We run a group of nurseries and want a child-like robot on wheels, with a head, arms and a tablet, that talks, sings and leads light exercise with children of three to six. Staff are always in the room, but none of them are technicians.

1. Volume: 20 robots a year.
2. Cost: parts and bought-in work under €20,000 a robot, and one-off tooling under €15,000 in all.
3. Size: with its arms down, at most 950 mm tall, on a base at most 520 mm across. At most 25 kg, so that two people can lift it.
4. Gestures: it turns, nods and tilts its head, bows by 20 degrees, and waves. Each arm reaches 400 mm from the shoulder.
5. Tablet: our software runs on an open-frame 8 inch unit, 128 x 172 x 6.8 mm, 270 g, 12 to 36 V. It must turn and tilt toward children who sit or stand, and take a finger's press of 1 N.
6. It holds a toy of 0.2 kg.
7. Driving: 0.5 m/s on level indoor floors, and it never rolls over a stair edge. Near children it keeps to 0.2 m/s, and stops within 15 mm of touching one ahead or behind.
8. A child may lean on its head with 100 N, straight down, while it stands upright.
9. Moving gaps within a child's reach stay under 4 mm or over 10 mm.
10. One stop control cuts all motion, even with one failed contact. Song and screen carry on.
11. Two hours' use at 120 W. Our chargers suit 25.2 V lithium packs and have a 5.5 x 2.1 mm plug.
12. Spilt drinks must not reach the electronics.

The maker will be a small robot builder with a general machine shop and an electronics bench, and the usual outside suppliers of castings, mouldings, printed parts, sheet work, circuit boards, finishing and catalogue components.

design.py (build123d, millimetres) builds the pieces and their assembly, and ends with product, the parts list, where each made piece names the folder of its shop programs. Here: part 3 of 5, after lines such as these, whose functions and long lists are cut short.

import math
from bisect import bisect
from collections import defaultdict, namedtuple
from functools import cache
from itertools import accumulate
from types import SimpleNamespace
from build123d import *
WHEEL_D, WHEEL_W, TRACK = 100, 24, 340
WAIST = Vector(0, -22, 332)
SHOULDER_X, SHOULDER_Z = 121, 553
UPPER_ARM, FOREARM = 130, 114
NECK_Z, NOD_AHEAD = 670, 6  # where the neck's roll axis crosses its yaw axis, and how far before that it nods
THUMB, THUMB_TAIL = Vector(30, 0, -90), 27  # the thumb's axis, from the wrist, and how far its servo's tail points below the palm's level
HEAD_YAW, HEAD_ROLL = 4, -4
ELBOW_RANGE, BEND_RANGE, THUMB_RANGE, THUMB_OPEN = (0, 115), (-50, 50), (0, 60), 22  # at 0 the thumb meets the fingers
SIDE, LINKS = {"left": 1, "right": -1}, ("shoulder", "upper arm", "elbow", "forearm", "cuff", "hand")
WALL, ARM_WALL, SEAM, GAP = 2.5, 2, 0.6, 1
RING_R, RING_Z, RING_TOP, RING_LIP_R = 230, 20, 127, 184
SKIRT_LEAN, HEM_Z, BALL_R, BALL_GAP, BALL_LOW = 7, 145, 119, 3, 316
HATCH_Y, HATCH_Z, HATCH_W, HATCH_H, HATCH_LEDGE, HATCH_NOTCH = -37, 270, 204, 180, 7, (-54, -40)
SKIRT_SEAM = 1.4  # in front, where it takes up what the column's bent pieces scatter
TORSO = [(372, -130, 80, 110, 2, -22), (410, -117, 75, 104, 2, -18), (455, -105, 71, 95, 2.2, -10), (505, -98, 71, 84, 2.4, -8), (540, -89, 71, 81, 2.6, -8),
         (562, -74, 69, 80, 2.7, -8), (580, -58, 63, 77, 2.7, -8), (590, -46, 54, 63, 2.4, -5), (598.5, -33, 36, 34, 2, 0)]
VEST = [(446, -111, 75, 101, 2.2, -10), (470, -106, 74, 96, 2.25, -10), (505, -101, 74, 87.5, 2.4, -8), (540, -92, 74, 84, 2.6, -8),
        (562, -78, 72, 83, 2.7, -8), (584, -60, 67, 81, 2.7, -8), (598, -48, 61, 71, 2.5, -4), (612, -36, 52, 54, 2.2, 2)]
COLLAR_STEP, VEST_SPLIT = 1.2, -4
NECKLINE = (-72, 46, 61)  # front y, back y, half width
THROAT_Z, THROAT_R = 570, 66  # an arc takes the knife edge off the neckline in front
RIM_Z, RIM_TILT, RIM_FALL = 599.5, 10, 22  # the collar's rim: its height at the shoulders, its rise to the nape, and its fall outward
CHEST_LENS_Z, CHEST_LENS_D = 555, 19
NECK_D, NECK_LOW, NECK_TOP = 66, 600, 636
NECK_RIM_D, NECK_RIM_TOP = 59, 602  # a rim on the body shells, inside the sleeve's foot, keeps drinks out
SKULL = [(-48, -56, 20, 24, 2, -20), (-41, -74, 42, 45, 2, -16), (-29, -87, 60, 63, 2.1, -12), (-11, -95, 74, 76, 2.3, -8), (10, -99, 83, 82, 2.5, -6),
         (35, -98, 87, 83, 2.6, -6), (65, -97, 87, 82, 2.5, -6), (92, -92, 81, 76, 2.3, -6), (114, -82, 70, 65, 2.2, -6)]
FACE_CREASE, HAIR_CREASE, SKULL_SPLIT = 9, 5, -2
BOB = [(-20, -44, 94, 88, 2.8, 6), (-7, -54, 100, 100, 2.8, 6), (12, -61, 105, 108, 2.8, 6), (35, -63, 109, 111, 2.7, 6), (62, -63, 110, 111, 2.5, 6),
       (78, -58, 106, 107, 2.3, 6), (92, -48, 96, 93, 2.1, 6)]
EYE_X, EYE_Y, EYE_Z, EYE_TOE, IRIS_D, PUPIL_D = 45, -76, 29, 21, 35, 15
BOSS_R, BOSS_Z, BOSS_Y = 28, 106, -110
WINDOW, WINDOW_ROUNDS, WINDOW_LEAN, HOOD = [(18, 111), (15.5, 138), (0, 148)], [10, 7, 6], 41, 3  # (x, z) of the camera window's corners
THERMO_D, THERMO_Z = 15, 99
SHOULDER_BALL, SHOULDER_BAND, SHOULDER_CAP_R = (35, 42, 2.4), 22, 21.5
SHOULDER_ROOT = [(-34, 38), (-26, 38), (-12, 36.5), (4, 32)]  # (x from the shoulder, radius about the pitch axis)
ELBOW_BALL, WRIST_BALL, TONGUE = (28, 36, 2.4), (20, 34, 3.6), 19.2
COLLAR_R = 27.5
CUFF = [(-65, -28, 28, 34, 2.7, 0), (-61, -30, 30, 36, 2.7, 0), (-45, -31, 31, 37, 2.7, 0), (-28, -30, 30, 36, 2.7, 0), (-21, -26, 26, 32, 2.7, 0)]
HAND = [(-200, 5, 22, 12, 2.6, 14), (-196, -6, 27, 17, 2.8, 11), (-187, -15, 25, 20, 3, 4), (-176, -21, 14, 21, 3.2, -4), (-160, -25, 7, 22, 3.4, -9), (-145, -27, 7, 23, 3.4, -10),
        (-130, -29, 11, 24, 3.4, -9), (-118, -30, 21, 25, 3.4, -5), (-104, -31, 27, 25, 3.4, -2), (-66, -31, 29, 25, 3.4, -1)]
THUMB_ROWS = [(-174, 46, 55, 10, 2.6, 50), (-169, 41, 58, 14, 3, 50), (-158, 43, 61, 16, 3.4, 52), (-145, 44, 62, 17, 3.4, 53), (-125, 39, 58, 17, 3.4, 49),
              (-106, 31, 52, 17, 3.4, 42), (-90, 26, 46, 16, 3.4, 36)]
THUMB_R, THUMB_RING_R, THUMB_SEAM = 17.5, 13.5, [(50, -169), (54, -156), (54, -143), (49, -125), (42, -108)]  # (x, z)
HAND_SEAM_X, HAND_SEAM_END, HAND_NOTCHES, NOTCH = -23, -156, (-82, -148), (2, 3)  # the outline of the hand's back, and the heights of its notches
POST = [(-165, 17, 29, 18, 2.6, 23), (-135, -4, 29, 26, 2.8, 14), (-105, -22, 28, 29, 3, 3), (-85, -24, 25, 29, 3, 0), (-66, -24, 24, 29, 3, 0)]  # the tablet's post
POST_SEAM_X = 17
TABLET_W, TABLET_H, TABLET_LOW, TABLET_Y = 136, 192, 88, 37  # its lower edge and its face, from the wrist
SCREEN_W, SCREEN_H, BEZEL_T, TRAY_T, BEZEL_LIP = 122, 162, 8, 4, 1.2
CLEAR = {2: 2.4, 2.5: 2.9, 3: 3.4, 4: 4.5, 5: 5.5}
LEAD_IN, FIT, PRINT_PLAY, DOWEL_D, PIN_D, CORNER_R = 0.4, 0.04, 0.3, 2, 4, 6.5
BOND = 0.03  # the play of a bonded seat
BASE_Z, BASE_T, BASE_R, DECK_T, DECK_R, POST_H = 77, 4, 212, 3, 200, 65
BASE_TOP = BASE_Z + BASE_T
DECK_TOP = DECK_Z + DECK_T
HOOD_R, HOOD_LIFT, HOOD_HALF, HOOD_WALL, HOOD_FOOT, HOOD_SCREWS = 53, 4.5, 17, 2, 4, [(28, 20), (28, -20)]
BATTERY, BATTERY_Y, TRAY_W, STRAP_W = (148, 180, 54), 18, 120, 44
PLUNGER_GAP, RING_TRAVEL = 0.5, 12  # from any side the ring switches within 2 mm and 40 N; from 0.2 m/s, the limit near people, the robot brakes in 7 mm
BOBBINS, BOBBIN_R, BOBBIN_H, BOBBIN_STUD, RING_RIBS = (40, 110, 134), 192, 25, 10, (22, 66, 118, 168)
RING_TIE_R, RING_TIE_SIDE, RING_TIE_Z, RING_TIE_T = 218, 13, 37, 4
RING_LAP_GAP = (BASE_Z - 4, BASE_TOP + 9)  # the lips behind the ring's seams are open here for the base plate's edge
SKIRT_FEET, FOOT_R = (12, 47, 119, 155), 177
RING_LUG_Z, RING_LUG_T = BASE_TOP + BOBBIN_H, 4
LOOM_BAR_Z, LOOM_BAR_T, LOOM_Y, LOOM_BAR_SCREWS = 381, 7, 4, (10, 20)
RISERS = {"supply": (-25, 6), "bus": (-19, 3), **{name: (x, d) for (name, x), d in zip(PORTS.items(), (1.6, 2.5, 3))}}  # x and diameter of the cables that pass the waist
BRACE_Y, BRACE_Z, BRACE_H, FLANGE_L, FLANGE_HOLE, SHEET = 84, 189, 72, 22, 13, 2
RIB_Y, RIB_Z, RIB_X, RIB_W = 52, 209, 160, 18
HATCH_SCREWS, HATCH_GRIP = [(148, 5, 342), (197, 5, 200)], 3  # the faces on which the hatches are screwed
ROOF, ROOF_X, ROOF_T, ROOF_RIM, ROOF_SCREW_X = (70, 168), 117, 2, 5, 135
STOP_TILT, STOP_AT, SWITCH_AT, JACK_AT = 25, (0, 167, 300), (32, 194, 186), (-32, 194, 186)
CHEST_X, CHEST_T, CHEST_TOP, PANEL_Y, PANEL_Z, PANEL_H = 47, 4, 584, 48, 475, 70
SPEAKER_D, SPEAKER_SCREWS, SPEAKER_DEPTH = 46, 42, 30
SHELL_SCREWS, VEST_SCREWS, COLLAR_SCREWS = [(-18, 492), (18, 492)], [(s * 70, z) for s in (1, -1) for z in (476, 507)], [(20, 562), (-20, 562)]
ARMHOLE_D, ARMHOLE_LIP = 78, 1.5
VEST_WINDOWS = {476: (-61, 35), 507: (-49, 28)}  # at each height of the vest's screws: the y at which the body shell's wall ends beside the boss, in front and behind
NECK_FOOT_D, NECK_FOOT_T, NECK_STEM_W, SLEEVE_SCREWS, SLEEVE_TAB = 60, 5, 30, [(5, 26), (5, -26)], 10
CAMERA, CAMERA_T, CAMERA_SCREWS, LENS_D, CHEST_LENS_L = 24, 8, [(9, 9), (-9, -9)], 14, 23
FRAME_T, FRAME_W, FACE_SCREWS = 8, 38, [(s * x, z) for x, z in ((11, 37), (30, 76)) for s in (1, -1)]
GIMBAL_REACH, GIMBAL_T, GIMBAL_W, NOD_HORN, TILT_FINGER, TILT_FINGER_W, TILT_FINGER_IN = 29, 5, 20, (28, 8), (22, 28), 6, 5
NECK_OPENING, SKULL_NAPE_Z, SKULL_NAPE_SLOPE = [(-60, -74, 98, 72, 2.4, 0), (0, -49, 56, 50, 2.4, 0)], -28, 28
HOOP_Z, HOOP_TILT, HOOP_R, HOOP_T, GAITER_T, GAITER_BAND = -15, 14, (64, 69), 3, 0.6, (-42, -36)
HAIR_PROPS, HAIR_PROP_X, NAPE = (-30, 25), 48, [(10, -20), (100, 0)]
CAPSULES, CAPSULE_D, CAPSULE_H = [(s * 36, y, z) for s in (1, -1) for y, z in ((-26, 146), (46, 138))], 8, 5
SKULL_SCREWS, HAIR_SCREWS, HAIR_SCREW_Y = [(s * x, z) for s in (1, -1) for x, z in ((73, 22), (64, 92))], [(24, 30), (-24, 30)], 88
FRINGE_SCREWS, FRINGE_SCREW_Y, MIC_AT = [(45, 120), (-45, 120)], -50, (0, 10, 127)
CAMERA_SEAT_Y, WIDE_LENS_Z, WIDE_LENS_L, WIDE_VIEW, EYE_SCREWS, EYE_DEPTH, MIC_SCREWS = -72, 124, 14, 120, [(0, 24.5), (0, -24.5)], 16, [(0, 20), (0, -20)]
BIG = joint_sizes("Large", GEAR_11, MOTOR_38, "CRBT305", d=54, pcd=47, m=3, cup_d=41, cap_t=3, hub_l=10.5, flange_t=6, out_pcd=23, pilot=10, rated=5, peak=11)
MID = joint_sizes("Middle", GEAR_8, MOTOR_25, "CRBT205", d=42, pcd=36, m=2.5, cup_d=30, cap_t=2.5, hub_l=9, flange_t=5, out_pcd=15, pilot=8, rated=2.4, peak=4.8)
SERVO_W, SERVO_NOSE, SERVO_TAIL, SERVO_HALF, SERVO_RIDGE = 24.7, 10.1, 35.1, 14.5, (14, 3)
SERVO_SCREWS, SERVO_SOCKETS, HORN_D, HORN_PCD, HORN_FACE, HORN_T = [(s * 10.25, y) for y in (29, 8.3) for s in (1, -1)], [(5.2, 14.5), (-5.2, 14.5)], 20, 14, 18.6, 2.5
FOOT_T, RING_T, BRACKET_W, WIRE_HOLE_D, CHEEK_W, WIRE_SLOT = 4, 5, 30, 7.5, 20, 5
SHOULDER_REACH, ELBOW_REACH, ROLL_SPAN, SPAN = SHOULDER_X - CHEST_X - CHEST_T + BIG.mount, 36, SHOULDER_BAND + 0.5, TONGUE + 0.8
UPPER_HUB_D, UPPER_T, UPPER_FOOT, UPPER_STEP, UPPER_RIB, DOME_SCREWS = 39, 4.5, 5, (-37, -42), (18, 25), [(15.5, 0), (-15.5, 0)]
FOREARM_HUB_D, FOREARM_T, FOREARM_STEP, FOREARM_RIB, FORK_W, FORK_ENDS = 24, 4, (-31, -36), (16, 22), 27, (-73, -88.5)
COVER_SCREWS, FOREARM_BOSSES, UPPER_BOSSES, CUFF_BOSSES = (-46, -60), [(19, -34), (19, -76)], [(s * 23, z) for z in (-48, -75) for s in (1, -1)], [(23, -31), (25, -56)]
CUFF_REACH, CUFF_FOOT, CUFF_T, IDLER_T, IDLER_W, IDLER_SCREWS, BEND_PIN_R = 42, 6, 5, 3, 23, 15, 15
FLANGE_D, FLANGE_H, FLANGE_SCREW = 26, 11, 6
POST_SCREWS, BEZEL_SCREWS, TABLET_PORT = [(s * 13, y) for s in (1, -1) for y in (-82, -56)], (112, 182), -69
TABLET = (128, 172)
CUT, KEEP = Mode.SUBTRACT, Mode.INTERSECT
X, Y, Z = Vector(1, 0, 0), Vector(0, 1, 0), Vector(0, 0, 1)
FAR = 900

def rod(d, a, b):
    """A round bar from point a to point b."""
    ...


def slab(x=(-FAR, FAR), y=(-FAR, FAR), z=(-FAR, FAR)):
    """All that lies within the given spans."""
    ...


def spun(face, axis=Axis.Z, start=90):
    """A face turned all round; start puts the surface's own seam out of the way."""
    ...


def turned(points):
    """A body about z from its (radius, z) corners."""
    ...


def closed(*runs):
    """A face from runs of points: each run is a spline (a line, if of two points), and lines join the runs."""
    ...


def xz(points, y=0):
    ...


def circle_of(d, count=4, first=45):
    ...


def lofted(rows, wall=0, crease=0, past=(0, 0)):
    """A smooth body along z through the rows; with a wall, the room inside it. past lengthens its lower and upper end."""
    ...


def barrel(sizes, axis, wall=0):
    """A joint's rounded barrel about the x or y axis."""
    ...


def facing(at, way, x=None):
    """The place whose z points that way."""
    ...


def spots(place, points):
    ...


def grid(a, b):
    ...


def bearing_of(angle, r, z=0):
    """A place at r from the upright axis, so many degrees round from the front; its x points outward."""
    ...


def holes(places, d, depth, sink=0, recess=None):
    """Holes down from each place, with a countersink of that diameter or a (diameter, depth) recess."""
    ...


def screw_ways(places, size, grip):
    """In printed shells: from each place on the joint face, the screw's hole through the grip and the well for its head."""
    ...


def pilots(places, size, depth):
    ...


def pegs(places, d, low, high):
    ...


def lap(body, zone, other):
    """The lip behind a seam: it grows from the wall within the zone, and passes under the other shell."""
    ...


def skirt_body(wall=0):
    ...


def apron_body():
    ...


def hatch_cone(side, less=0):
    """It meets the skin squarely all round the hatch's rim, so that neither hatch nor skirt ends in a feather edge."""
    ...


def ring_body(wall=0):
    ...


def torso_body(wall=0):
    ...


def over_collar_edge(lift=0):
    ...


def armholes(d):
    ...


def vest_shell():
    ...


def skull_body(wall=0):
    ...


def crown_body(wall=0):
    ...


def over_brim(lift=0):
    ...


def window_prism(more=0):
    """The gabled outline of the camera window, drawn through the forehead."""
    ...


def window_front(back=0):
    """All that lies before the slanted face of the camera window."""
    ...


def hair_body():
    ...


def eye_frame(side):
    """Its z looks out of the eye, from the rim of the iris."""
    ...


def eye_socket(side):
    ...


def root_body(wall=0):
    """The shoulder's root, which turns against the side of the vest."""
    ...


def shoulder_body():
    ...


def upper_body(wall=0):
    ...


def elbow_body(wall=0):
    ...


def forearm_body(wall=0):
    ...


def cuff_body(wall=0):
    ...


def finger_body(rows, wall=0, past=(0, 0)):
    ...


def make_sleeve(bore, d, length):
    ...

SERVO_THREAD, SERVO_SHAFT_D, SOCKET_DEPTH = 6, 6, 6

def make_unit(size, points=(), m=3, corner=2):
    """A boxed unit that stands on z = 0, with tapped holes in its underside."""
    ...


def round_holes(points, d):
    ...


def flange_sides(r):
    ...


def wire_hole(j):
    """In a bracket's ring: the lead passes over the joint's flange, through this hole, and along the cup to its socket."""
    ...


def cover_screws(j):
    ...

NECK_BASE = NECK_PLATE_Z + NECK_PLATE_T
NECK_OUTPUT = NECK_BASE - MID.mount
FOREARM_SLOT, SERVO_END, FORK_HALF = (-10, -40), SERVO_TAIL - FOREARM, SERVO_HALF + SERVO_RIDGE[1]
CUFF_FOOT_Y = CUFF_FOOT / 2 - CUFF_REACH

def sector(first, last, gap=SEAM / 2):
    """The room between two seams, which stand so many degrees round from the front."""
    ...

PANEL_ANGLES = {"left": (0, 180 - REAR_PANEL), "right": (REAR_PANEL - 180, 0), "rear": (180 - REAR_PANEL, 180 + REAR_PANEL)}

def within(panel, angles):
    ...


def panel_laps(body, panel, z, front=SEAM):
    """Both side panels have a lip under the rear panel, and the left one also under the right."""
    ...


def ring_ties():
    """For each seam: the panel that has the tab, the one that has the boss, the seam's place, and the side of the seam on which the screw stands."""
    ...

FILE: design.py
def make_ring_panel(panel):
    """The three are screwed into one hoop, which floats on rubber bobbins and presses the bumper switches. Its ribs end the travel on the base plate, which also takes a child's step."""
    lugs, ties = [bearing_of(a, BOBBIN_R, RING_LUG_Z) for a in within(panel, BOBBINS)], ring_ties()
    inside = [lug * solid for lug in lugs for solid in (slab((-8, 80), (-9, 9), (0, RING_LUG_T)), slab((12, 80), (-2, 2), (0, 50)))]
    inside += [bearing_of(a, BASE_R, BASE_TOP) * slab((x, 80), (-2, 2), (z, 70)) for a in within(panel, RING_RIBS) for x, z in ((-8, 1.5), (RING_TRAVEL, -10))]
    inside += [seam * slab((-5, 20), (y - 6, y + 6), (0, 12)) for _, boss, seam, y in ties if boss == panel]
    room = ring_body(WALL)
    for solid in inside:
        room -= solid
    with BuildPart() as ring:
        add(ring_body())
        add(room, mode=CUT)
        add(rod(2 * RING_LIP_R + 1, Z * (RING_TOP - 8), Z * FAR), mode=CUT)
        add(sector(*PANEL_ANGLES[panel]), mode=KEEP)
        for lip in panel_laps(ring_body, panel, (RING_Z + 6, RING_TOP - 12)):
            add(lip - slab(z=RING_LAP_GAP))
        for tab, boss, seam, y in ties:
            if tab == panel:
                add(seam * (slab((-5, 7), (-y, 1.35 * y), (-RING_TIE_T, 0)) + slab((-5, 10), (-y, -0.2 * y), (-RING_TIE_T, 0))))
                holes([seam * Pos(0, y)], CLEAR[3], RING_TIE_T)
            if boss == panel:
                pilots([seam * Pos(0, y) * Rot(180, 0, 0)], 2.9, 10)
        holes([lug * Pos(0, 0, RING_LUG_T) for lug in lugs], CLEAR[4], RING_LUG_T)
    return ring.part


ROOF_SCREWS = [(ROOF_SCREW_X - ROOF_X, y) for y in (RIB_Y, -RIB_Y)]


def make_drip_roof():
    """What is spilt or dropped into the waist's gap falls on it, and runs off its ends, clear of the board below."""
    with BuildPart() as roof:
        add(make_unit((*ROOF, ROOF_T + ROOF_RIM)))
        add(slab((ROOF_T - ROOF[0] / 2, ROOF[0] / 2 - ROOF_T), z=(ROOF_T, FAR)), mode=CUT)
        add(pegs(spots(Pos(), ROOF_SCREWS), 9, 0, ROOF_RIM))
        holes(spots(Pos(0, 0, ROOF_RIM), ROOF_SCREWS), CLEAR[3], ROOF_RIM)
    return roof.part


def make_wheel_hood():
    """It keeps fingers that come through the scanner's slot off the wheel."""
    axle, half, r = Z * (WHEEL_D / 2 + HOOD_LIFT - BASE_TOP), HOOD_HALF + HOOD_WALL, HOOD_R + HOOD_WALL
    with BuildPart() as hood:
        with BuildSketch():
            with Locations((6, 0)):
                RectangleRounded(2 * half + 18, 2 * r + 2, 5)
        extrude(amount=HOOD_FOOT)
        add(rod(2 * r, axle - X * half, axle + X * half) & slab(z=(0, FAR)))
        add(rod(2 * HOOD_R, axle - X * HOOD_HALF, axle + X * HOOD_HALF), mode=CUT)
        holes(spots(Pos(0, 0, HOOD_FOOT), HOOD_SCREWS), CLEAR[4], HOOD_FOOT)
    return hood.part


def make_scanner_cap():
    """It is bonded to the deck over the scanner's head, and keeps off what drips from the waist's gap."""
    return turned([(24, 0), (28, 0), (28, 2), (26, 2), (26, 5.5), (0, 5.5), (0, 3.5), (24, 3.5)])


def loom_bar_places(s):
    return [facing((s * CHEST_X, y, LOOM_BAR_Z), X * s) for y in LOOM_BAR_SCREWS]


def make_loom_bar():
    """The cables that pass the waist snap into its seats, so that their loop doesn't tug at the plugs."""
    with BuildPart() as bar:
        with BuildSketch(Plane.XY.offset(LOOM_BAR_Z)):
            with Locations((0, LOOM_Y + 9)):
                RectangleRounded(2 * CHEST_X, 24, 1)
            for x, d in RISERS.values():
                round_holes([(x, LOOM_Y)], d + 0.1)
                with Locations((x, LOOM_Y)):
                    Rectangle(0.75 * d, 5, align=(Align.CENTER, Align.MAX), mode=CUT)
        extrude(amount=LOOM_BAR_T / 2, both=True)
        pilots(loom_bar_places(1) + loom_bar_places(-1), 2.9, 10.5)
    return bar.part


def rib_places(s):
    return [facing((s * RIB_X, WAIST.Y + y, RIB_Z + FLANGE_HOLE), X * s) for y in (RIB_Y, -RIB_Y)]


def hatch_places(s):
    return [facing((s * x, y, z), X * s) for x, y, z in HATCH_SCREWS]


STOP_PLACE, SWITCH_PLACE, JACK_PLACE = facing(STOP_AT, Y) * Rot(STOP_TILT, 0, 0), facing(SWITCH_AT, Y), facing(JACK_AT, Y)


def make_skirt_panel(panel):
    feet = [bearing_of(a, FOOT_R, DECK_TOP) for a in within(panel, SKIRT_FEET)]
    inside, s = [foot * slab((-6, 60), (-6, 6), (0, 13)) for foot in feet], SIDE.get(panel)
    if s:
        inside += [hatch_cone(s, -HATCH_LEDGE) - skirt_body(2 * WALL + 0.5), *pegs(rib_places(s), 13, 0, 70), *pegs(hatch_places(s), 15, 0, 40), *pegs(hatch_places(s), 9, -12, 0), *pegs(hatch_places(s), 15, -3, 0)]
    else:
        inside += pegs([STOP_PLACE], 43, -WALL, 60) + [slab((-50.5, 50.5), (SWITCH_AT[1] - WALL, FAR), (SWITCH_AT[2] - 15.5, SWITCH_AT[2] + 15.5))]
    room = skirt_body(WALL)
    for solid in inside:
        room -= solid
    with BuildPart() as skirt:
        add(skirt_body())
        if s:
            add(apron_body())
        add(room, mode=CUT)
        add(Pos(WAIST) * Rot(0, 0, 90) * Solid.make_sphere(BALL_R + BALL_GAP, angle1=-30, angle2=60), mode=CUT)
        add(sector(*PANEL_ANGLES[panel]) & slab((s * SKIRT_SEAM / 2, s * FAR) if s else (-FAR, FAR), z=(HEM_Z, FAR)), mode=KEEP)
        for lip in panel_laps(skirt_body, panel, (HEM_Z + 8, WAIST.Z), SKIRT_SEAM):
            add(lip)
        pilots([foot * Rot(180, 0, 0) for foot in feet], 2.9, 11.5)
        if s:
            tabs = [slab(y=(p.position.Y - 11, p.position.Y + 11), z=(0, p.position.Z + 11)) for p in rib_places(s)] + pegs(hatch_places(s), 28, -60, 60)
            add(hatch_cone(s) - skirt_body(WALL + 0.5), mode=CUT)
            add(hatch_cone(s, HATCH_LEDGE).cut(*tabs), mode=CUT)
            screw_ways(rib_places(s), 4, 3)
            add(pegs(hatch_places(s), 11, 0, 40), mode=CUT)
            pilots(hatch_places(s), 2.9, 10.5)
        else:  # stop button, main switch, charging socket and vents
            add(pegs([STOP_PLACE], 38, 0, 60) + pegs([STOP_PLACE], 16.3, -10, 0) + pegs([JACK_PLACE], 8.3, -10, 0), mode=CUT)
            add([slab((-48, 48), (SWITCH_AT[1], FAR), (SWITCH_AT[2] - 13, SWITCH_AT[2] + 13)), SWITCH_PLACE * slab((-9.6, 9.6), (-6.45, 6.45), (-10, 0))], mode=CUT)
            vents = range(218, 268, 8)
            add([slab((-45, 45), (0, FAR), (z, z + 3.5)) for z in vents], mode=CUT)
            # Over each vent, a hood with a drip lip
            add([((skirt_body(-6) & slab((-47, 47), (0, FAR), (z + 1.5, z + 5.5))) - skirt_body(WALL / 2)) - (skirt_body(-4) & slab(z=(0, z + 3.5))) for z in vents])
    return skirt.part


def make_hatch(s):
    """It guards the belt and the boards, and so takes a driver to open."""
    with BuildPart() as hatch:
        add(skirt_body() & hatch_cone(s, 1.2))
        add(skirt_body(WALL).cut(*pegs(hatch_places(s), 10.4, 0, 40)), mode=CUT)
        screw_ways(hatch_places(s), 2.9, HATCH_GRIP)
        add((hatch_cone(s) - hatch_cone(s, 5)) & slab(y=HATCH_NOTCH, z=(HATCH_Z, FAR)), mode=CUT)  # for a fingernail
    return hatch.part


def shell_places(s):
    return [facing((s * (CHEST_X + CHEST_T), y, z), X * s) for y, z in SHELL_SCREWS]


VEST_PLACES = [facing((x, VEST_SPLIT, z), Y) for x, z in VEST_SCREWS]
COLLAR_PLACES = [facing((x, 67, z), Y) for x, z in COLLAR_SCREWS]


def make_body_shell(s):
    """Half of the abdomen with its ball and of the neck's base, with the ring against which the shoulder turns."""
    with BuildPart() as shell:
        add([torso_body(), rod(NECK_RIM_D, Z * (TORSO[-1][0] - 1), Z * NECK_RIM_TOP), rod(2 * SHOULDER_ROOT[0][1], (s * CHEST_X, 0, SHOULDER_Z), (s * (SHOULDER_X + SHOULDER_ROOT[0][0] - GAP), 0, SHOULDER_Z))])
        add(torso_body(WALL).cut(*pegs(shell_places(s), 11, 0, 40), *pegs(COLLAR_PLACES, 11, -9, 20)), mode=CUT)
        add(slab((s * SEAM / 2, s * FAR), z=(BALL_LOW, FAR)), mode=KEEP)
        if s > 0:
            add(lap(lambda wall: lofted(TORSO, wall), slab((-5, 7), z=(412, 450)), slab((SEAM, -20))))
        add([armholes(BIG.d + 6), rod(NECK_RIM_D - 2 * WALL, Z * NECK_BASE, Z * FAR), rod(CHEST_LENS_D - 2, (0, -120, CHEST_LENS_Z), (0, 0, CHEST_LENS_Z))], mode=CUT)
        add([slab((-50, 50), z=(463, 522)), *pegs(VEST_PLACES, 10.6, -120, 120), *pegs(COLLAR_PLACES, 9, 0, 20)], mode=CUT)
        add([slab((s * VEST_SCREWS[0][0], s * FAR), (y, math.copysign(FAR, y)), (z - 5.5, z + 5.5)) for z, ends in VEST_WINDOWS.items() for y in ends], mode=CUT)
        screw_ways(shell_places(s), 3, 4)
        pilots(COLLAR_PLACES, 2.2, 8)
    return shell.part


def make_vest(half):
    with BuildPart() as vest:
        add(vest_shell())
        add(lofted(TORSO, -0.5).cut(*pegs(VEST_PLACES, 10, -120, 120)), mode=CUT)
        if half == "front":
            add(slab(y=(-FAR, VEST_SPLIT)), mode=KEEP)
            pilots(VEST_PLACES, 2.9, 11)
        else:  # with the speaker's slots
            add(slab(y=(VEST_SPLIT, FAR)), mode=KEEP)
            screw_ways(VEST_PLACES, 2.9, 4)
            add([slab((x - 1.25, x + 1.25), z=(PANEL_Z - 11, PANEL_Z + 15)) for x in range(-18, 19, 6)], mode=CUT)
    return vest.part

def make_collar():
    front, back, half = NECKLINE
    with BuildPart() as collar:
        add(lofted(VEST, -COLLAR_STEP) & over_collar_edge())
        add(lofted(TORSO, -0.5), mode=CUT)
        with BuildSketch(Plane.XY.offset(CHEST_LENS_Z)):
            with Locations((0, (front + back) / 2)):
                Ellipse(half, (back - front) / 2)
        extrude(amount=80, mode=CUT)
        rim = turned([(0, 0), (half, 0), (2 * half, -half * math.tan(math.radians(RIM_FALL))), (2 * half, half), (0, half)])
        add(Pos(0, 0, RIM_Z) * Rot(RIM_TILT, 0, 0) * rim - armholes(ARMHOLE_D + 2 * ARMHOLE_LIP), mode=CUT)  # a lip stays over each armhole, where the rim would run out to nothing
        add(rod(2 * THROAT_R, (0, -120, THROAT_Z + THROAT_R), (0, 0, THROAT_Z + THROAT_R)), mode=CUT)
        add([armholes(ARMHOLE_D), rod(CHEST_LENS_D, (0, -120, CHEST_LENS_Z), (0, 0, CHEST_LENS_Z))], mode=CUT)
        screw_ways(COLLAR_PLACES, 2.2, 3.5)
    return collar.part


def make_chest_lens():
    """The black ring round the chest's camera; it is flush with the collar."""
    with BuildPart() as ring:
        add(rod(CHEST_LENS_D - 0.15, (0, -120, CHEST_LENS_Z), (0, 0, CHEST_LENS_Z)) & lofted(VEST, -COLLAR_STEP))
        add([lofted(TORSO, -0.5), rod(LENS_D + 2, (0, -120, CHEST_LENS_Z), (0, 0, CHEST_LENS_Z))], mode=CUT)
    return ring.part


def make_speaker_box():
    corners = spots(Rot(180, 0, 0), grid(SPEAKER_SCREWS, SPEAKER_SCREWS))
    with BuildPart() as box:
        add(make_unit((SPEAKER_SCREWS + 12, SPEAKER_SCREWS + 12, SPEAKER_DEPTH), corner=6))
        add(rod(SPEAKER_D + 2, Z * 0, Z * (SPEAKER_DEPTH - WALL)), mode=CUT)
        pilots(corners, 2.9, 11)
        holes([Pos(0, 0, SPEAKER_DEPTH)], 4, WALL)
    return box.part


# ---------------------------------------------------------------- neck and head


def make_neck_sleeve():
    """Its two tabs are screwed under the foot of the neck's bracket."""
    r, inner, (x, y) = NECK_D / 2, NECK_D / 2 - ARM_WALL, SLEEVE_SCREWS[0]
    with BuildPart() as sleeve:
        add(turned([(inner, NECK_LOW), (r, NECK_LOW), (r, NECK_TOP - 2), (r - 2, NECK_TOP), (inner - 1, NECK_TOP), (inner - 1, NECK_TOP - 3), (inner, NECK_TOP - 4)]))
        add(Pos(0, 0, NECK_OUTPUT - SLEEVE_TAB) * make_sleeve(2 * y - 8, NECK_D - 1, SLEEVE_TAB) & slab(x=(0, 2 * x)))
        add(slab(x=(SEAM / 2, FAR)), mode=KEEP)
        pilots(spots(Pos(0, 0, NECK_OUTPUT), SLEEVE_SCREWS), 2.9, SLEEVE_TAB)
    return sleeve.part


ROLL_Y = -NOD_AHEAD - GIMBAL_REACH
FRAME_Y = ROLL_Y + MID.mount
FACE_PLACES = [facing((x, FRAME_Y - FRAME_T, z), Y) for x, z in FACE_SCREWS]
SKULL_PLACES = [facing((x, SKULL_SPLIT, z), Y) for x, z in SKULL_SCREWS]
HAIR_PLACES = [facing((x, HAIR_SCREW_Y, z), Y) for x, z in HAIR_SCREWS]
FRINGE_PLACES = [facing((x, FRINGE_SCREW_Y, z), Y) for x, z in FRINGE_SCREWS]
CAMERA_PLACES = [facing((0, CAMERA_SEAT_Y, z), -Y) for z in (WIDE_LENS_Z, THERMO_Z)]
MIC_PLACE = Pos(*MIC_AT) * Rot(0, 180, 0)
HOOP_PLACE = Pos(0, 0, HOOP_Z) * Rot(HOOP_TILT, 0, 0)


def make_gaiter_hoop():
    """It lies in a groove between face and rear skull."""
    (inner, outer), half = HOOP_R, HOOP_T / 2
    return turned([(inner, -half), (outer - 0.8, -half), (outer, 0.8 - half), (outer, half - 0.8), (outer - 0.8, half), (inner, half)])


def make_gaiter():
    """A tube of stretch knit from the neck's sleeve to the hoop, which keeps fingers out of the gimbal. It is drawn from the neck's pivot."""
    hoop, neck, rim = Rot(0, HEAD_ROLL, 0) * HOOP_PLACE, NECK_D / 2 + BOND, HOOP_R[0] - BOND

    def funnel(low, high):
        return [rod(2 * low, Z * GAITER_BAND[0], Z * GAITER_BAND[1]), hoop * rod(2 * high, Z * -HOOP_T / 2, Z * HOOP_T / 2),
                Solid.make_loft([Pos(0, 0, GAITER_BAND[1]) * Wire.make_circle(low), hoop * Pos(0, 0, -HOOP_T / 2) * Wire.make_circle(high)])]

    with BuildPart() as gaiter:
        add(funnel(neck + 2 * GAITER_T, rim))
        add(funnel(neck, rim - 2 * GAITER_T), mode=CUT)
    return gaiter.part


def neck_opening():
    """The funnel under the skull, and the hoop's groove in the shelf above it."""
    return [lofted(NECK_OPENING) & HOOP_PLACE * slab(z=(-FAR, -4.5)), HOOP_PLACE * rod(2 * (HOOP_R[1] + PRINT_PLAY), Z * -(HOOP_T / 2 + PRINT_PLAY), Z * (HOOP_T / 2 + PRINT_PLAY))]


def hoop_shelf():
    return HOOP_PLACE * turned([(sum(HOOP_R) / 2, -4), (120, -4), (120, -2), (HOOP_R[1] + WALL, -2), (HOOP_R[1] + WALL, 4), (sum(HOOP_R) / 2, 4)])


def skull_bosses():
    return [place * (rod(9, Z * -14, Z * 100) + slab((0, math.copysign(20, place.position.X)), (-1.5, 1.5), (-14, 14))) for place in SKULL_PLACES]


EYE_SEAT, EYE_BOSS = -3, -8


def make_face():
    eyes = [eye_frame(s) for s in (1, -1)]
    eye_bosses = [place for eye in eyes for place in spots(eye * Pos(0, 0, EYE_BOSS), EYE_SCREWS)]
    room = skull_body(WALL)
    for solids in (pegs(FACE_PLACES, 8, -40, 0), pegs(eyes, IRIS_D + 13, EYE_SEAT, 30), pegs(eye_bosses, 7, 0, 30), skull_bosses(), [hoop_shelf()]):
        room = room.cut(*solids)
    with BuildPart() as face:
        add(skull_body())
        add(room, mode=CUT)
        add(slab(y=(-FAR, SKULL_SPLIT)), mode=KEEP)
        add([*neck_opening(), slab((-16, 16), z=(85, FAR)), eye_socket(1), eye_socket(-1)], mode=CUT)
        add(pegs(eyes, IRIS_D + 0.4, -10, 0.5), mode=CUT)
        add([place * slab((-5, 5), (-5, 16), (-14, 0)) for place in FRINGE_PLACES])  # the lugs that hold the hair down in front
        pilots(FACE_PLACES + FRINGE_PLACES, 2.9, 10.5)
        pilots(SKULL_PLACES, 2.9, 10.5)
        pilots([place * Rot(180, 0, 0) for place in eye_bosses], 2.2, 7.5)
    return face.part


def make_rear_skull():
    with BuildPart() as skull:
        add(skull_body())
        add(skull_body(WALL).cut(*skull_bosses()) - hoop_shelf(), mode=CUT)
        add(pegs(HAIR_PLACES, 9, -12, 0))
        add(slab(y=(SKULL_SPLIT, FAR)), mode=KEEP)
        add(neck_opening(), mode=CUT)
        add(Pos(0, 0, SKULL_NAPE_Z) * Rot(SKULL_NAPE_SLOPE, 0, 0) * slab(z=(-FAR, 0)) & HOOP_PLACE * slab(z=(-FAR, -4.2)), mode=CUT)
        screw_ways(SKULL_PLACES, 2.9, 4)
        pilots(HAIR_PLACES, 2.9, 10.5)
    return skull.part


def lens_funnel(more):
    """The wide camera's field, from the rim of its lens to the window."""
    r, reach = LENS_D / 2 + 0.3 + more, 30
    cone = turned([(0, WIDE_LENS_L - 1.5 - more), (r, WIDE_LENS_L - 1.5 - more), (r + reach * math.tan(math.radians(WIDE_VIEW / 2)), WIDE_LENS_L - 1.5 - more + reach), (0, WIDE_LENS_L - 1.5 - more + reach)])
    return CAMERA_PLACES[0] * cone & window_prism(more - 2.4)


def make_hair():
    """It carries the two cameras, the microphones and their board, which are plugged together on the bench. It is lowered over the skull, stands on its rim
    with four props, and is screwed to it at the nape and, through two tubes, behind the fringe."""
    widest = SKULL[5]
    skull = lofted([(-30, *widest[1:]), (10, *widest[1:]), *SKULL[5:]], -1.6, FACE_CREASE)
    seat = slab((-15, 15), (-FAR, CAMERA_SEAT_Y), (86, FAR))
    cheeks = slab((-widest[3] - SEAM - WALL, widest[3] + SEAM + WALL), (-FAR, SKULL_SPLIT + WALL))
    with BuildPart() as hair:
        add([hair_body(), seat & slab(y=(BOSS_Y + 20, FAR), z=(0, WIDE_LENS_Z + 4))])
        add((crown_body(WALL) & over_brim(WALL + 0.5)) - seat - rod(2 * BOSS_R, (0, -86, BOSS_Z), (0, -150, BOSS_Z)) - (window_prism(HOOD + 0.5) & window_front(10)), mode=CUT)
        add((lofted(BOB, WALL, past=(4, 0)) - cheeks).cut(*pegs(HAIR_PLACES, 11, 0, 40)), mode=CUT)
        add(skull.cut(seat, *pegs(HAIR_PLACES, 11, 0, 40)), mode=CUT)
        add(window_prism() & window_front(5), mode=CUT)
        add(lens_funnel(1.4), mode=CUT)
        props = [slab((s * HAIR_PROP_X, s * FAR), (y - WALL / 2, y + WALL / 2), (SKULL[-1][0], FAR)) for s in (1, -1) for y in HAIR_PROPS]
        props += pegs(spots(Pos(), CAPSULES), CAPSULE_D + 4, -CAPSULE_H, 20) + pegs(spots(MIC_PLACE, MIC_SCREWS), 7, -40, 0) + pegs(FRINGE_PLACES, 9.4, 0, 150)
        props += [place * slab((-WALL / 2, WALL / 2), (-40, 0), (0, 40)) for place in FRINGE_PLACES]
        add([solid & crown_body(WALL / 2) for solid in props])
        add(pegs(spots(Pos(), CAPSULES), CAPSULE_D, -CAPSULE_H, 0) + pegs(spots(Pos(), CAPSULES), 1.5, 0, 20), mode=CUT)  # a port for each microphone
        with BuildSketch(Plane.YZ):  # the nape stays a finger's width from the collar
            Polygon(*NAPE, (120, NAPE[1][1]), (120, -30), (NAPE[0][0], -30), align=None)
        extrude(amount=130, both=True, mode=CUT)
        add(pegs(CAMERA_PLACES[:1], LENS_D + 0.6, -1, 40) + pegs(CAMERA_PLACES[1:], THERMO_D, -1, 60), mode=CUT)
        pilots([p * Rot(180, 0, 0) for place in CAMERA_PLACES for p in spots(place, CAMERA_SCREWS)], 2.2, 6)
        pilots(spots(MIC_PLACE, MIC_SCREWS), 2.2, 8)
        screw_ways(HAIR_PLACES + FRINGE_PLACES, 2.9, 4)
    return hair.part


def make_camera_window():
    """The black mask behind the pane, with a funnel that leaves the lens its field."""
    with BuildPart() as window:
        add([window_prism(-0.15) & window_front(4.9), lens_funnel(1.2)])
        add([window_front(1.5), lens_funnel(0), *pegs(CAMERA_PLACES[:1], LENS_D + 0.6, 0, 40)], mode=CUT)
    return window.part


PANE_PLACE, PANE_T = Pos(0, BOSS_Y + 1.5, WINDOW[0][1] - 1.5) * Rot(90 - WINDOW_LEAN, 0, 0), 1


def make_camera_pane():
    """Smoked acrylic: the camera sees through it, and from outside it is black."""
    with BuildPart() as pane:
        extrude((PANE_PLACE.inverse() * window_prism(-0.9) & Face.make_rect(200, 200)).face(), PANE_T, dir=Z)
    return pane.part


def dome(r, rise, low):
    """A cap of that rise on a cylinder which reaches down to low."""
    ball = (r * r + rise * rise) / (2 * rise)
    arc = Edge.make_three_point_arc((r, 0, 0), (r / 2, 0, rise - ball + math.sqrt(ball * ball - r * r / 4)), (0, 0, rise))
    return spun(Face(Wire([arc, *Wire.make_polygon([(0, 0, rise), (0, 0, low), (r, 0, low), (r, 0, 0)], close=False).edges()])))


EYE_FLANGE_D, EYE_FLANGE_T, EYE_RISE, IRIS_WALL = IRIS_D + 3, 1.5, 6, 1.2


def make_iris():
    """A tinted diffuser that is lit from behind."""
    with BuildPart() as iris:  # dome and iris are one piece
        add([dome(IRIS_D / 2, EYE_RISE, EYE_SEAT), rod(EYE_FLANGE_D, Z * EYE_SEAT, Z * (EYE_SEAT - EYE_FLANGE_T))])
        add([dome(IRIS_D / 2 - IRIS_WALL, EYE_RISE - IRIS_WALL, -10), rod(PUPIL_D + 0.4, Z * -10, Z * 10)], mode=CUT)
    return iris.part


def make_eye_carrier():
    """It holds the iris against the face, and its middle post is the pupil."""
    step = EYE_SEAT - EYE_FLANGE_T
    with BuildPart() as carrier:
        with BuildSketch(Plane.XY.offset(-EYE_DEPTH)):
            SlotCenterToCenter(2 * EYE_SCREWS[0][1], 7, rotation=90)
        extrude(amount=EYE_DEPTH + EYE_BOSS)
        add(rod(EYE_FLANGE_D + 3.5, Z * -EYE_DEPTH, Z * (EYE_SEAT - 0.5)))
        add([rod(EYE_FLANGE_D + 0.4, Z * step, Z * 0), rod(IRIS_D - 2, Z * -EYE_DEPTH, Z * 0)], mode=CUT)
        add([slab((-IRIS_D / 2, IRIS_D / 2), (-0.8, 0.8), (step - 3, step)), dome(IRIS_D / 2, EYE_RISE, step - 3) & rod(PUPIL_D, Z * -10, Z * 10)])
        holes(spots(Pos(0, 0, EYE_BOSS), EYE_SCREWS), CLEAR[2], EYE_DEPTH)
    return carrier.part


# ---------------------------------------------------------------- shells of the arms

# Where a joint lies on the link that carries it: the shoulder has the torso on -x, and the elbow has the upper arm on +z.
ROLL_CASE, TWIST_CASE, ELBOW_CASE = facing(Y * ROLL_SPAN, Y, -Z), facing(Z * (ELBOW_REACH - UPPER_ARM), -Z, X), facing(X * SPAN, X, Y)
TURN_CASE = facing(Z * (MID.mount - CUFF_REACH), -Z, -Y)
SHOULDER_RING, ELBOW_RING = ROLL_CASE * Pos(0, 0, BIG.mount), ELBOW_CASE * Pos(0, 0, MID.mount)
UPPER_LINK_PLACE, FORK_PLACE = facing((0, 0, 0), Y, -X), facing((0, 0, 0), X, Y)
CAP_LUG_T, ELBOW_GRIP = 3.5, 1.8


def behind(ring, j, points, grip=0):
    """On the far face of a bracket's ring, looking away from the joint's flange."""
    return [place * Rot(180, 0, 0) * Pos(0, 0, grip) for place in spots(ring * Pos(0, 0, -RING_T), points(j))]


def make_shoulder_cap():
    """It slides over the roll joint from the front, and is screwed to the bracket's ring."""
    band, r, seats = SHOULDER_BAND, SHOULDER_BALL[0] - 2, behind(SHOULDER_RING, BIG, cover_screws)
    lugs = [SHOULDER_RING * slab((s * (BIG.cup_d + 1) / 2, s * 50), (-4.5, 4.5), (-RING_T - CAP_LUG_T, -RING_T)) for s in (1, -1)]
    room = (barrel(SHOULDER_BALL, Y, ARM_WALL) & slab(y=(-band - 1, band + 1))) + root_body(ARM_WALL).cut(*(rod(2 * (r + ARM_WALL), Y * s * (band - ARM_WALL), Y * s * 60) for s in (1, -1)))
    with BuildPart() as cap:
        add(shoulder_body())
        add(room.cut(*lugs), mode=CUT)
        add([slab(x=(-FAR, -SHOULDER_REACH)), slab((-FAR, -24), (0, FAR), (-BRACKET_W / 2 - PRINT_PLAY, BRACKET_W / 2 + PRINT_PLAY))], mode=CUT)
        holes([seat * Pos(0, 0, CAP_LUG_T) for seat in seats], CLEAR[2.5], CAP_LUG_T)
    return cap.part


DOME_FACE, DOME_LUG, DOME_RIM, DOME_LEDGE, WELL_WALL_END = ROLL_SPAN + UPPER_T, 4.5, 35, 32.4, 8.5
DOME_PLACES = [facing((x, DOME_FACE + DOME_LUG, z), Y) for x, z in DOME_SCREWS]
UPPER_PLACES = [facing((x, 0, z), Y) for x, z in UPPER_BOSSES]


def make_upper_cover(s, way):
    """s: the side of the robot; way: -1 in front, 1 behind. The rear one is screwed to the link, and the front one to it. The notch under the arm clears the shoulder's root."""
    band, lid = SHOULDER_BAND + 0.8, rod(2 * SHOULDER_CAP_R, Y * way * (DOME_FACE + DOME_LUG), Y * way * 60)
    lugs = [slab((side * 12, side * 40), (DOME_FACE, DOME_FACE + DOME_LUG), (-4.5, 4.5)) for side in (1, -1)]
    root = Rot(0, 0 if s > 0 else 180, 0) * root_body(-GAP).cut(*(rod(2 * (SHOULDER_BALL[0] - 3), Y * k * band, Y * k * 60) for k in (1, -1)))
    with BuildPart() as cover:
        add(upper_body())
        add(upper_body(ARM_WALL).cut(*lugs, slab(y=(DOME_LEDGE, FAR)), *pegs(UPPER_PLACES, 7.5, -30, 30)), mode=CUT)
        add(slab(y=(0, way * FAR)), mode=KEEP)
        add(barrel(SHOULDER_BALL, Y, -GAP) & slab(y=(-band, band)), mode=CUT)
        add(root, mode=CUT)
        if way < 0:  # the roll joint's board fills this dome, so its lid is printed with it, and the seam is sunk into the skin
            add(lid - rod(2 * (SHOULDER_CAP_R - SEAM), Y * 0, Y * -60) - barrel(SHOULDER_BALL, Y, SEAM), mode=CUT)
            pilots(UPPER_PLACES, 2.2, 8)
        else:
            add(lid, mode=CUT)
            holes(DOME_PLACES, CLEAR[2.5], DOME_LUG)
            screw_ways(UPPER_PLACES, 2.2, 3)
            add([slab((x, 2 * x), (WELL_WALL_END, FAR), (z - 2.6, z + 2.6)) for x, z in UPPER_BOSSES], mode=CUT)  # each well opens to the side before its wall gets thin
    return cover.part


def make_dome_lid():
    """It hides the screws of the upper arm's rear cover, and snaps behind a ledge in its wall with three barbs."""
    r, low = SHOULDER_CAP_R - SEAM / 2, DOME_FACE + 2.3
    barb = Rot(-90, 0, 0) * turned([(r - 1.4, low), (r, low), (r + 0.9, low + 1.9), (r + 0.9, DOME_LEDGE - 0.2), (r, DOME_LEDGE - 0.2), (r, low + 3.9), (r - 1.4, low + 3.9)]) & slab((-4, 4), z=(0, FAR))
    with BuildPart() as lid:
        add(barrel(SHOULDER_BALL, Y) & rod(2 * SHOULDER_CAP_R - SEAM, Y * (DOME_FACE + DOME_LUG + 0.1), Y * 60))
        add(barrel(SHOULDER_BALL, Y, 1.5) & rod(2 * SHOULDER_CAP_R - SEAM - 4, Y * 0, Y * 60), mode=CUT)
        add(slab((-4, 4), (0, DOME_RIM - 1), (-FAR, 0)), mode=CUT)
        add([Rot(0, turn, 0) * barb for turn in (0, 130, -130)])
    return lid.part


def make_elbow_cover():
    """The collar below the twist seam, and the tongue between the forearm's cheeks. It slides over the bracket from below, and the joint goes in through its side."""
    wall, r = ELBOW_RING.position.X - RING_T, MID.d / 2 + 0.15
    with BuildPart() as cover:
        add(elbow_body())
        add(elbow_body(ARM_WALL) - rod(2 * ELBOW_BALL[0] - 3, X * wall, X * -30), mode=CUT)
        add([rod(MID.d + 1, X * 0, X * 30), rod(MID.cup_d + 1, X * 0, X * -30), slab((wall, wall + RING_T + PRINT_PLAY), (-r, r), (0, FAR))], mode=CUT)
        add([ELBOW_RING * Rot(0, 0, turn) * slab((0, MID.pcd / 2 + 2.75), (-2.75, 2.75), (-20, 0)) for turn in (45, 135, 225, 315)], mode=CUT)
        add(ELBOW_RING * slab((-WIRE_HOLE_D / 2, WIRE_HOLE_D / 2), (0, wire_hole(MID)[1] + WIRE_HOLE_D / 2), (-20, 0)), mode=CUT)
        screw_ways(behind(ELBOW_RING, MID, cover_screws), 2.5, ELBOW_GRIP)
    return cover.part


FOREARM_PLACES = [facing((SEAM / 2, y, z), X) for y, z in FOREARM_BOSSES]
COVER_PLACES = [facing((FOREARM_RIB[1], 0, z), X) for z in COVER_SCREWS]
STOP_WALL, WRIST_WAY = 4, (8.5, 24)


def make_forearm_cover(s):
    """s: 1 on the link's side, where the screws go in, and where a notch round the servo's horn stops the cuff link's pin. The scoop in front takes the elbow's collar when the arm is folded."""
    wrist, folded = Pos(0, 0, -FOREARM), Rot(ELBOW_RANGE[1], 0, 0)
    collar = folded * rod(2 * (COLLAR_R + GAP), Z * 0, Z * 80).cut(*(rod(2 * ELBOW_BALL[0] - 4, X * k * SPAN, X * k * 60) for k in (1, -1)))
    scoop = (folded * rod(2 * (COLLAR_R + GAP + ARM_WALL), Z * 0, Z * 80) & slab(y=(-FAR, -CHEEK_W / 2 - 2))) - rod(2 * ELBOW_BALL[0] - 8, X * -60, X * 60)
    stop_wall, ridge = wrist * rod(2 * WRIST_BALL[0], X * (TONGUE - STOP_WALL), X * TONGUE), SERVO_RIDGE[0] / 2 + PRINT_PLAY
    with BuildPart() as cover:
        add(forearm_body())
        add(forearm_body(ARM_WALL).cut(scoop, stop_wall, *pegs(FOREARM_PLACES, 7.5, -30, 30), *pegs(COVER_PLACES, 8, 0, 20)), mode=CUT)
        add(slab(x=(s * SEAM / 2, s * FAR)) + pegs(FOREARM_PLACES, 7, -2, 0) if s < 0 else slab(x=(SEAM / 2, FAR)), mode=KEEP)
        add(barrel(ELBOW_BALL, X, -GAP) & slab(x=(-SPAN, SPAN)), mode=CUT)
        add(collar, mode=CUT)
        add(wrist * rod(HORN_D + 1, X * -30, X * 30), mode=CUT)
        if s > 0:
            flanks = [Rot(end, 0, 0) * slab(y=(math.copysign(PIN_D / 2, end), math.copysign(FAR, -end))) for end in BEND_RANGE]
            add(wrist * (rod(2 * BEND_PIN_R + PIN_D + 2 * PRINT_PLAY, X * 0, X * 30) & flanks[0] & flanks[1]), mode=CUT)
            add(wrist * slab((0, FORK_HALF + PRINT_PLAY), (-ridge, ridge), (0, SERVO_TAIL - 10)), mode=CUT)
            screw_ways(FOREARM_PLACES, 2.2, 3)
            screw_ways(COVER_PLACES, 2.5, 2)
        else:
            add(wrist * slab((-SPAN - 0.4, 0), (-WRIST_WAY[0], WRIST_WAY[0]), (0, WRIST_WAY[1])), mode=CUT)  # the wires leave under the cuff's ear
            pilots(FOREARM_PLACES, 2.2, 9)
    return cover.part


CUFF_PLACES = [facing((SEAM / 2, y, z), X) for y, z in CUFF_BOSSES]
CUFF_SCREW = facing((SPAN + CUFF_T, 0, CUFF_FOOT_Y), X)
TURN_ROOM = MID.d + 1.5


def make_cuff(s):
    with BuildPart() as cuff:
        add(cuff_body())
        add(cuff_body(ARM_WALL).cut(*pegs(CUFF_PLACES, 7.5, -40, 40), *pegs([CUFF_SCREW], 8, 0, 30)), mode=CUT)
        add(slab(x=(s * SEAM / 2, s * FAR)) + pegs(CUFF_PLACES, 7, -2, 0) if s < 0 else slab(x=(SEAM / 2, FAR)), mode=KEEP)
        add([slab((-SPAN, SPAN), z=(CUFF[-1][0] + 0.2, FAR)), rod(2 * (WRIST_BALL[0] + GAP), X * -SPAN, X * SPAN), rod(TURN_ROOM, Z * -61, Z * -80)], mode=CUT)
        if s > 0:
            screw_ways(CUFF_PLACES, 2.2, 3)
            screw_ways([CUFF_SCREW], 2.5, 3)
        else:
            pilots(CUFF_PLACES, 2.2, 9)
    return cuff.part


# The wrist flange's place in the hand and in the post, and the sides from which each is screwed to it.
FLANGES = {"right": (facing(TURN_CASE.position, -Z, Y), (0, 2)), "left": (facing(TURN_CASE.position, -Z, -X), (0, 1, 2))}
SOCKET_FLOOR = TURN_CASE.position.Z - FLANGE_H


def flange_screws(side, grip=0):
    flange, used = FLANGES[side]
    return [flange * flange_sides(FLANGE_D / 2 + grip)[k] for k in used]


def flange_socket(side):
    flange, r = FLANGES[side][0], (FLANGE_D + PRINT_PLAY) / 2
    add(flange * turned([(0, -20), (TURN_ROOM / 2, -20), (TURN_ROOM / 2, 0), (r + LEAD_IN, 0), (r, LEAD_IN), (r, FLANGE_H), (5, FLANGE_H), (5, FLANGE_H + 8), (0, FLANGE_H + 8)]), mode=CUT)
    screw_ways(flange_screws(side), 3, 3)


THUMB_WEB, THUMB_FRONT, THUMB_LID, THUMB_CUP_R, THUMB_GRIP, THUMB_SHIFT = 3, 24, 3, 15.6, 6, 4
THUMB_SERVO = Pos(THUMB) * Rot(0, -THUMB_TAIL, 0) * facing(Y * (HORN_FACE + THUMB_WEB + THUMB_LID + 1 - THUMB_FRONT), -Y, Z)
THUMB_LUG, THUMB_SLOT = THUMB_SERVO.position.Y + SERVO_HALF, SERVO_W / 2 + PRINT_PLAY
THUMB_SEATS = spots(THUMB_SERVO * Rot(0, 180, 0) * Pos(0, 0, SERVO_HALF), SERVO_SCREWS)


def hand_groove(width, low, high):
    """Along the edge of the hand's back. Its wall drops straight from that edge, and doesn't undercut it."""
    outline = finger_body(HAND, 0.1, (0, 2)) & Face.make_rect(FAR, FAR, Plane.YZ.offset(HAND_SEAM_X - width))
    return slab((HAND_SEAM_X - width, HAND_SEAM_X), z=(low, high)) - Pos(-width, 0) * Solid.extrude(outline.face(), X * 3 * width)


def make_hand():
    """The thumb's servo slides into its slot with the lead plugged in, and is screwed against the rear wall."""
    slot, channel = (-THUMB_SLOT, THUMB_SLOT), -SERVO_HALF - 5.5
    with BuildPart() as hand:
        add(finger_body(HAND))
        add((finger_body(HAND, ARM_WALL) & slab(z=(-186, SOCKET_FLOOR - 3))) - THUMB_SERVO * slab((-THUMB_SLOT - ARM_WALL, FAR), (-FAR, SERVO_TAIL + 3)), mode=CUT)
        add(rod(2 * THUMB_R, THUMB + Y * THUMB_LUG, THUMB + Y * (THUMB_FRONT + 0.5)))
        add([rod(2 * (THUMB_R + GAP), THUMB - Y * 40, THUMB + Y * THUMB_LUG), rod(2 * THUMB_R, THUMB + Y * (THUMB_FRONT + 0.5), THUMB + Y * 40)], mode=CUT)
        # The back is printed with the hand, and its seam and notches are sunk into the skin
        back = slab((-FAR, HAND_SEAM_X), z=(HAND_SEAM_END, HAND_SEAM_END + SEAM)) + hand_groove(SEAM, HAND_SEAM_END, FAR)
        back += [hand_groove(NOTCH[0], z, z + NOTCH[1]) for z in HAND_NOTCHES]
        add(back - finger_body(HAND, SEAM, (0, 2)), mode=CUT)
        flange_socket("right")
        add([THUMB_SERVO * slab(slot, (-THUMB_R, SERVO_TAIL + PRINT_PLAY), (-SERVO_HALF, FORK_HALF + THUMB_SHIFT + PRINT_PLAY)), THUMB_SERVO * slab((-8, 8), (11, SERVO_TAIL + PRINT_PLAY), (channel, 0)),
             THUMB_SERVO * slab((0, THUMB_SLOT + 4), (19, 26), (channel, 4))], mode=CUT)
        add(THUMB_SERVO * slab((-THUMB_SLOT - ARM_WALL - 2, 0), (20, 30), (-8, 8)), mode=CUT)  # the powder leaves the fingers by this window
        for window in (rod(10.4, Z * 1, Z * -12), slab((2, 16), (-7, 7), (-6, 4.5)), slab((2, 7), (0, 14), (-6, 1))):  # the socket is open where servo and hub come close to it
            add(Pos(0, 0, SOCKET_FLOOR) * window, mode=CUT)
        screw_ways(THUMB_SEATS, 2, THUMB_GRIP)
    return hand.part


def swung(turn):
    return Pos(THUMB) * Rot(0, turn, 0) * Pos(-THUMB)


def make_thumb():
    """Its hub is a cup over the servo's nose, open toward the tail."""
    horn, (shut, wide) = THUMB_SERVO * Pos(0, 0, HORN_FACE), (end - THUMB_OPEN for end in THUMB_RANGE)
    with BuildPart() as thumb:
        add(finger_body(THUMB_ROWS))
        seam = closed(xz(THUMB_SEAM, -30), xz([(x + SEAM, z) for x, z in THUMB_SEAM[::-1]], -30))
        add(Solid.extrude(seam, Y * 60) - finger_body(THUMB_ROWS, SEAM), mode=CUT)  # printed whole, with the seam sunk into both flanks
        add(swung(shut) * (finger_body(HAND, -GAP) & slab(z=(-135, FAR))), mode=CUT)  # room for the palm when it is shut
        add(rod(2 * THUMB_R, THUMB + Y * (THUMB_LUG - GAP), THUMB - Y * (THUMB_FRONT - THUMB_LID)))
        add([horn * rod(2 * THUMB_CUP_R, Z * 0, Z * -50), horn * rod(LID_SPIGOT[1], Z * THUMB_WEB, Z * 20), rod(2 * (THUMB_R + GAP), THUMB + Y * (THUMB_LUG - GAP), THUMB + Y * 40)], mode=CUT)
        add([swung(turn) * horn * slab((-THUMB_SLOT, THUMB_SLOT), (0, 40), (-50, 0)) for turn in (shut, (shut + wide) / 2, wide)], mode=CUT)
        holes([horn * Pos(0, 0, THUMB_WEB)], SERVO_SHAFT_D + PRINT_PLAY, THUMB_WEB)
        holes(spots(horn * Pos(0, 0, THUMB_WEB), circle_of(HORN_PCD)), CLEAR[3], THUMB_WEB)
    return thumb.part


LID_SPIGOT = (20.4, 23.4)


def make_thumb_lid():
    """It is bonded over the thumb's screws; for a repair it is prised off and replaced."""
    (inner, outer), low, top = (d / 2 - 0.1 for d in LID_SPIGOT), HORN_FACE + THUMB_WEB + 0.1, THUMB_FRONT + THUMB_SERVO.position.Y
    seat = top - THUMB_LID + 0.1
    with BuildPart() as lid:
        add(turned([(inner, low), (outer, low), (outer, seat), (THUMB_R, seat), (THUMB_R, top), (0, top), (0, top - 1.5), (inner, top - 1.5)]))
        fillet(lid.edges().group_by(Axis.Z)[-1], 2)
        with BuildSketch(Plane.XY.offset(top)):
            Circle(THUMB_RING_R)
            Circle(THUMB_RING_R - SEAM, mode=CUT)
        extrude(amount=-SEAM, mode=CUT)
    return lid.part


TABLET_FRAME = facing((0, TABLET_Y, -TABLET_LOW - TABLET_H / 2), Y, X)
TRAY_BACK, TRAY_RIB = -BEZEL_T - TRAY_T, 7


def make_tablet_post():
    back = TABLET_FRAME * Pos(0, 0, TRAY_BACK)
    with BuildPart() as post:
        add(lofted(POST))
        for s in (1, -1):  # printed whole, with the two seams sunk into the skin
            add(slab((s * POST_SEAM_X, s * (POST_SEAM_X + SEAM)), z=(POST[1][0], FAR)) - lofted(POST, SEAM, past=(0, 2)), mode=CUT)
        add((lofted(POST, WALL) & slab(y=(-FAR, back.position.Y - 3), z=(-145, SOCKET_FLOOR - 3))).cut(*pegs(spots(back, POST_SCREWS), 8, -11, 0)), mode=CUT)
        add(back * slab(y=(-TABLET_H / 2 - 0.5, FAR), z=(0, FAR)), mode=CUT)
        flange_socket("left")
        pilots(spots(back, POST_SCREWS), 2.9, 9.5)
        holes([back * Pos(0, TABLET_PORT)], 12, 6)
    return post.part


def make_tablet_tray():
    top = Pos(0, 0, -BEZEL_T)
    with BuildPart() as tray:
        add(Pos(0, 0, TRAY_BACK) * make_unit((TABLET_W, TABLET_H, TRAY_T), corner=5))
        with BuildSketch(Plane.XY.offset(-BEZEL_T)):
            with Locations((0, 20)):
                with GridLocations(60, 62, 2, 2):
                    RectangleRounded(54, 56, 6)
        extrude(amount=1.6 - TRAY_T, mode=CUT)
        with BuildSketch(Plane.YZ.offset(-1.25)):  # ribs on the back
            with Locations((0, TRAY_BACK - TRAY_RIB / 2)):
                Trapezoid(TABLET_H - 16, TRAY_RIB, 15, rotation=180)
        rib = extrude(amount=2.5, mode=Mode.PRIVATE)
        add([Pos(x, 0) * rib for x in (-36, 36)])
        holes(spots(top, POST_SCREWS), CLEAR[3], TRAY_T, recess=(6.4, 2.5))
        holes([top * Pos(0, TABLET_PORT)], 12, TRAY_T)
        holes(spots(Pos(0, 0, TRAY_BACK) * Rot(180, 0, 0), grid(*BEZEL_SCREWS)), 2.7, TRAY_T, recess=(5, 2))
    return tray.part


def make_tablet_bezel():
    with BuildPart() as bezel:
        add(Pos(0, 0, -BEZEL_T) * make_unit((TABLET_W, TABLET_H, BEZEL_T), corner=5))
        chamfer(bezel.edges().group_by(Axis.Z)[-1], 1)
        add([Pos(0, 0, -BEZEL_T) * make_unit((TABLET[0] + 0.4, TABLET[1] + 0.4, BEZEL_T - BEZEL_LIP), corner=3), slab((-SCREEN_W / 2, SCREEN_W / 2), (-SCREEN_H / 2, SCREEN_H / 2))], mode=CUT)
        holes([Pos(0, -(TABLET_H + SCREEN_H) / 4)], 10, 0.4)  # the home button's dimple
        pilots(spots(Pos(0, 0, -BEZEL_T) * Rot(180, 0, 0), grid(*BEZEL_SCREWS)), 2.2, 6)
    return bezel.part


# ---------------------------------------------------------------- putting it together

PLACES, JOURNALS, BODIES = defaultdict(list), defaultdict(list), defaultdict(list, base=[])
ORDER, JOINS, JOINTS, STOPS, SPRINGS, COUPLES, DRIVES, CABLES, SCREWS = [], [], [], [], [], [], [], [], {}
BENCH = [ORDER]


def xyz(v):
    return [round(c, 4) for c in Vector(v)]


def at(frame, *point):
    return (frame * Pos(*point)).position


def aim(frame, way=Z):
    return at(frame, way) - frame.position


def copy(piece, body, place):
    PLACES[piece].append(place)
    BODIES[body].append(name := f"{piece}-{len(PLACES[piece])}")
    return name

def step(names, way, travel, **more):
    BENCH[-1].append({"put": names, **({"from": xyz(way), "travel": travel} if BENCH[-1] and way else {}), **more})
    return names


def fit(piece, body, places, way=None, travel=60, join=None):
    """Adds copies in one step. They come along their own z, if no way is given."""
    places = places if isinstance(places, list) else [places]
    names = step([copy(piece, body, place) for place in places], way or aim(places[0]), travel)
    JOINS.extend([name, *join] for name in names if join)
    return names[0]


def fasten(kind, d, length, body, places):
    """Machine screws go in with a medium thread locker."""
    SCREWS[piece := f"{kind} {'' if kind == 'Tapping screw' else 'M'}{d:g}x{length:g}"] = (kind, d, length)
    return fit(piece, body, places, travel=length + 2)


def clinch(m, body, places, sheet):
    fit(f"Clinch nut M{m}", body, places, travel=6, join=(sheet, "press"))


def aside():
    BENCH.append([])


def bring(name, way=None, travel=100, **more):
    """Ends what was built aside, and puts it in."""
    ORDER.append({"group": name, "steps": BENCH.pop()})
    step(["@" + name], way, travel, **more)


def hinge(name, on, moves, frame, way, limits=None, now=0, **more):
    JOINTS.append({"name": name, "type": "hinge", "on": on, "moves": moves, "at": xyz(frame.position), "axis": xyz(aim(frame, way)), **({"range": [v - now for v in limits]} if limits else {}), **more})


def stops(joint, *pairs):
    """The two copies that meet at each end of a joint's range."""
    limits = next(j["range"] for j in JOINTS if j["name"] == joint)
    STOPS.extend({"joint": joint, "at": end, "between": list(pair)} for end, pair in zip(limits, pairs))


def bearing(size, place, outer, inner, way, seat):
    rings = [copy(f"Bearing {size} outer", outer, place), copy(f"Bearing {size} inner", inner, place)]
    step(rings, way, 12)
    JOINS.append([rings[0], seat, "press"])
    JOURNALS[inner].append(rings[1])


def journal(body, shaft, join="glue"):
    """A hub slides into the inner rings that turn with its body, with retaining compound, so that no force passes through the balls."""
    JOINS.extend([ring, shaft, join] for ring in JOURNALS.pop(body))


WORLD, UNDER, BAY = Pos(), Rot(180, 0, 0), Pos(0, BATTERY_Y, BASE_TOP)


def board_of(j):
    return Pos(0, 0, j.board) * Rot(0, 180, 0)
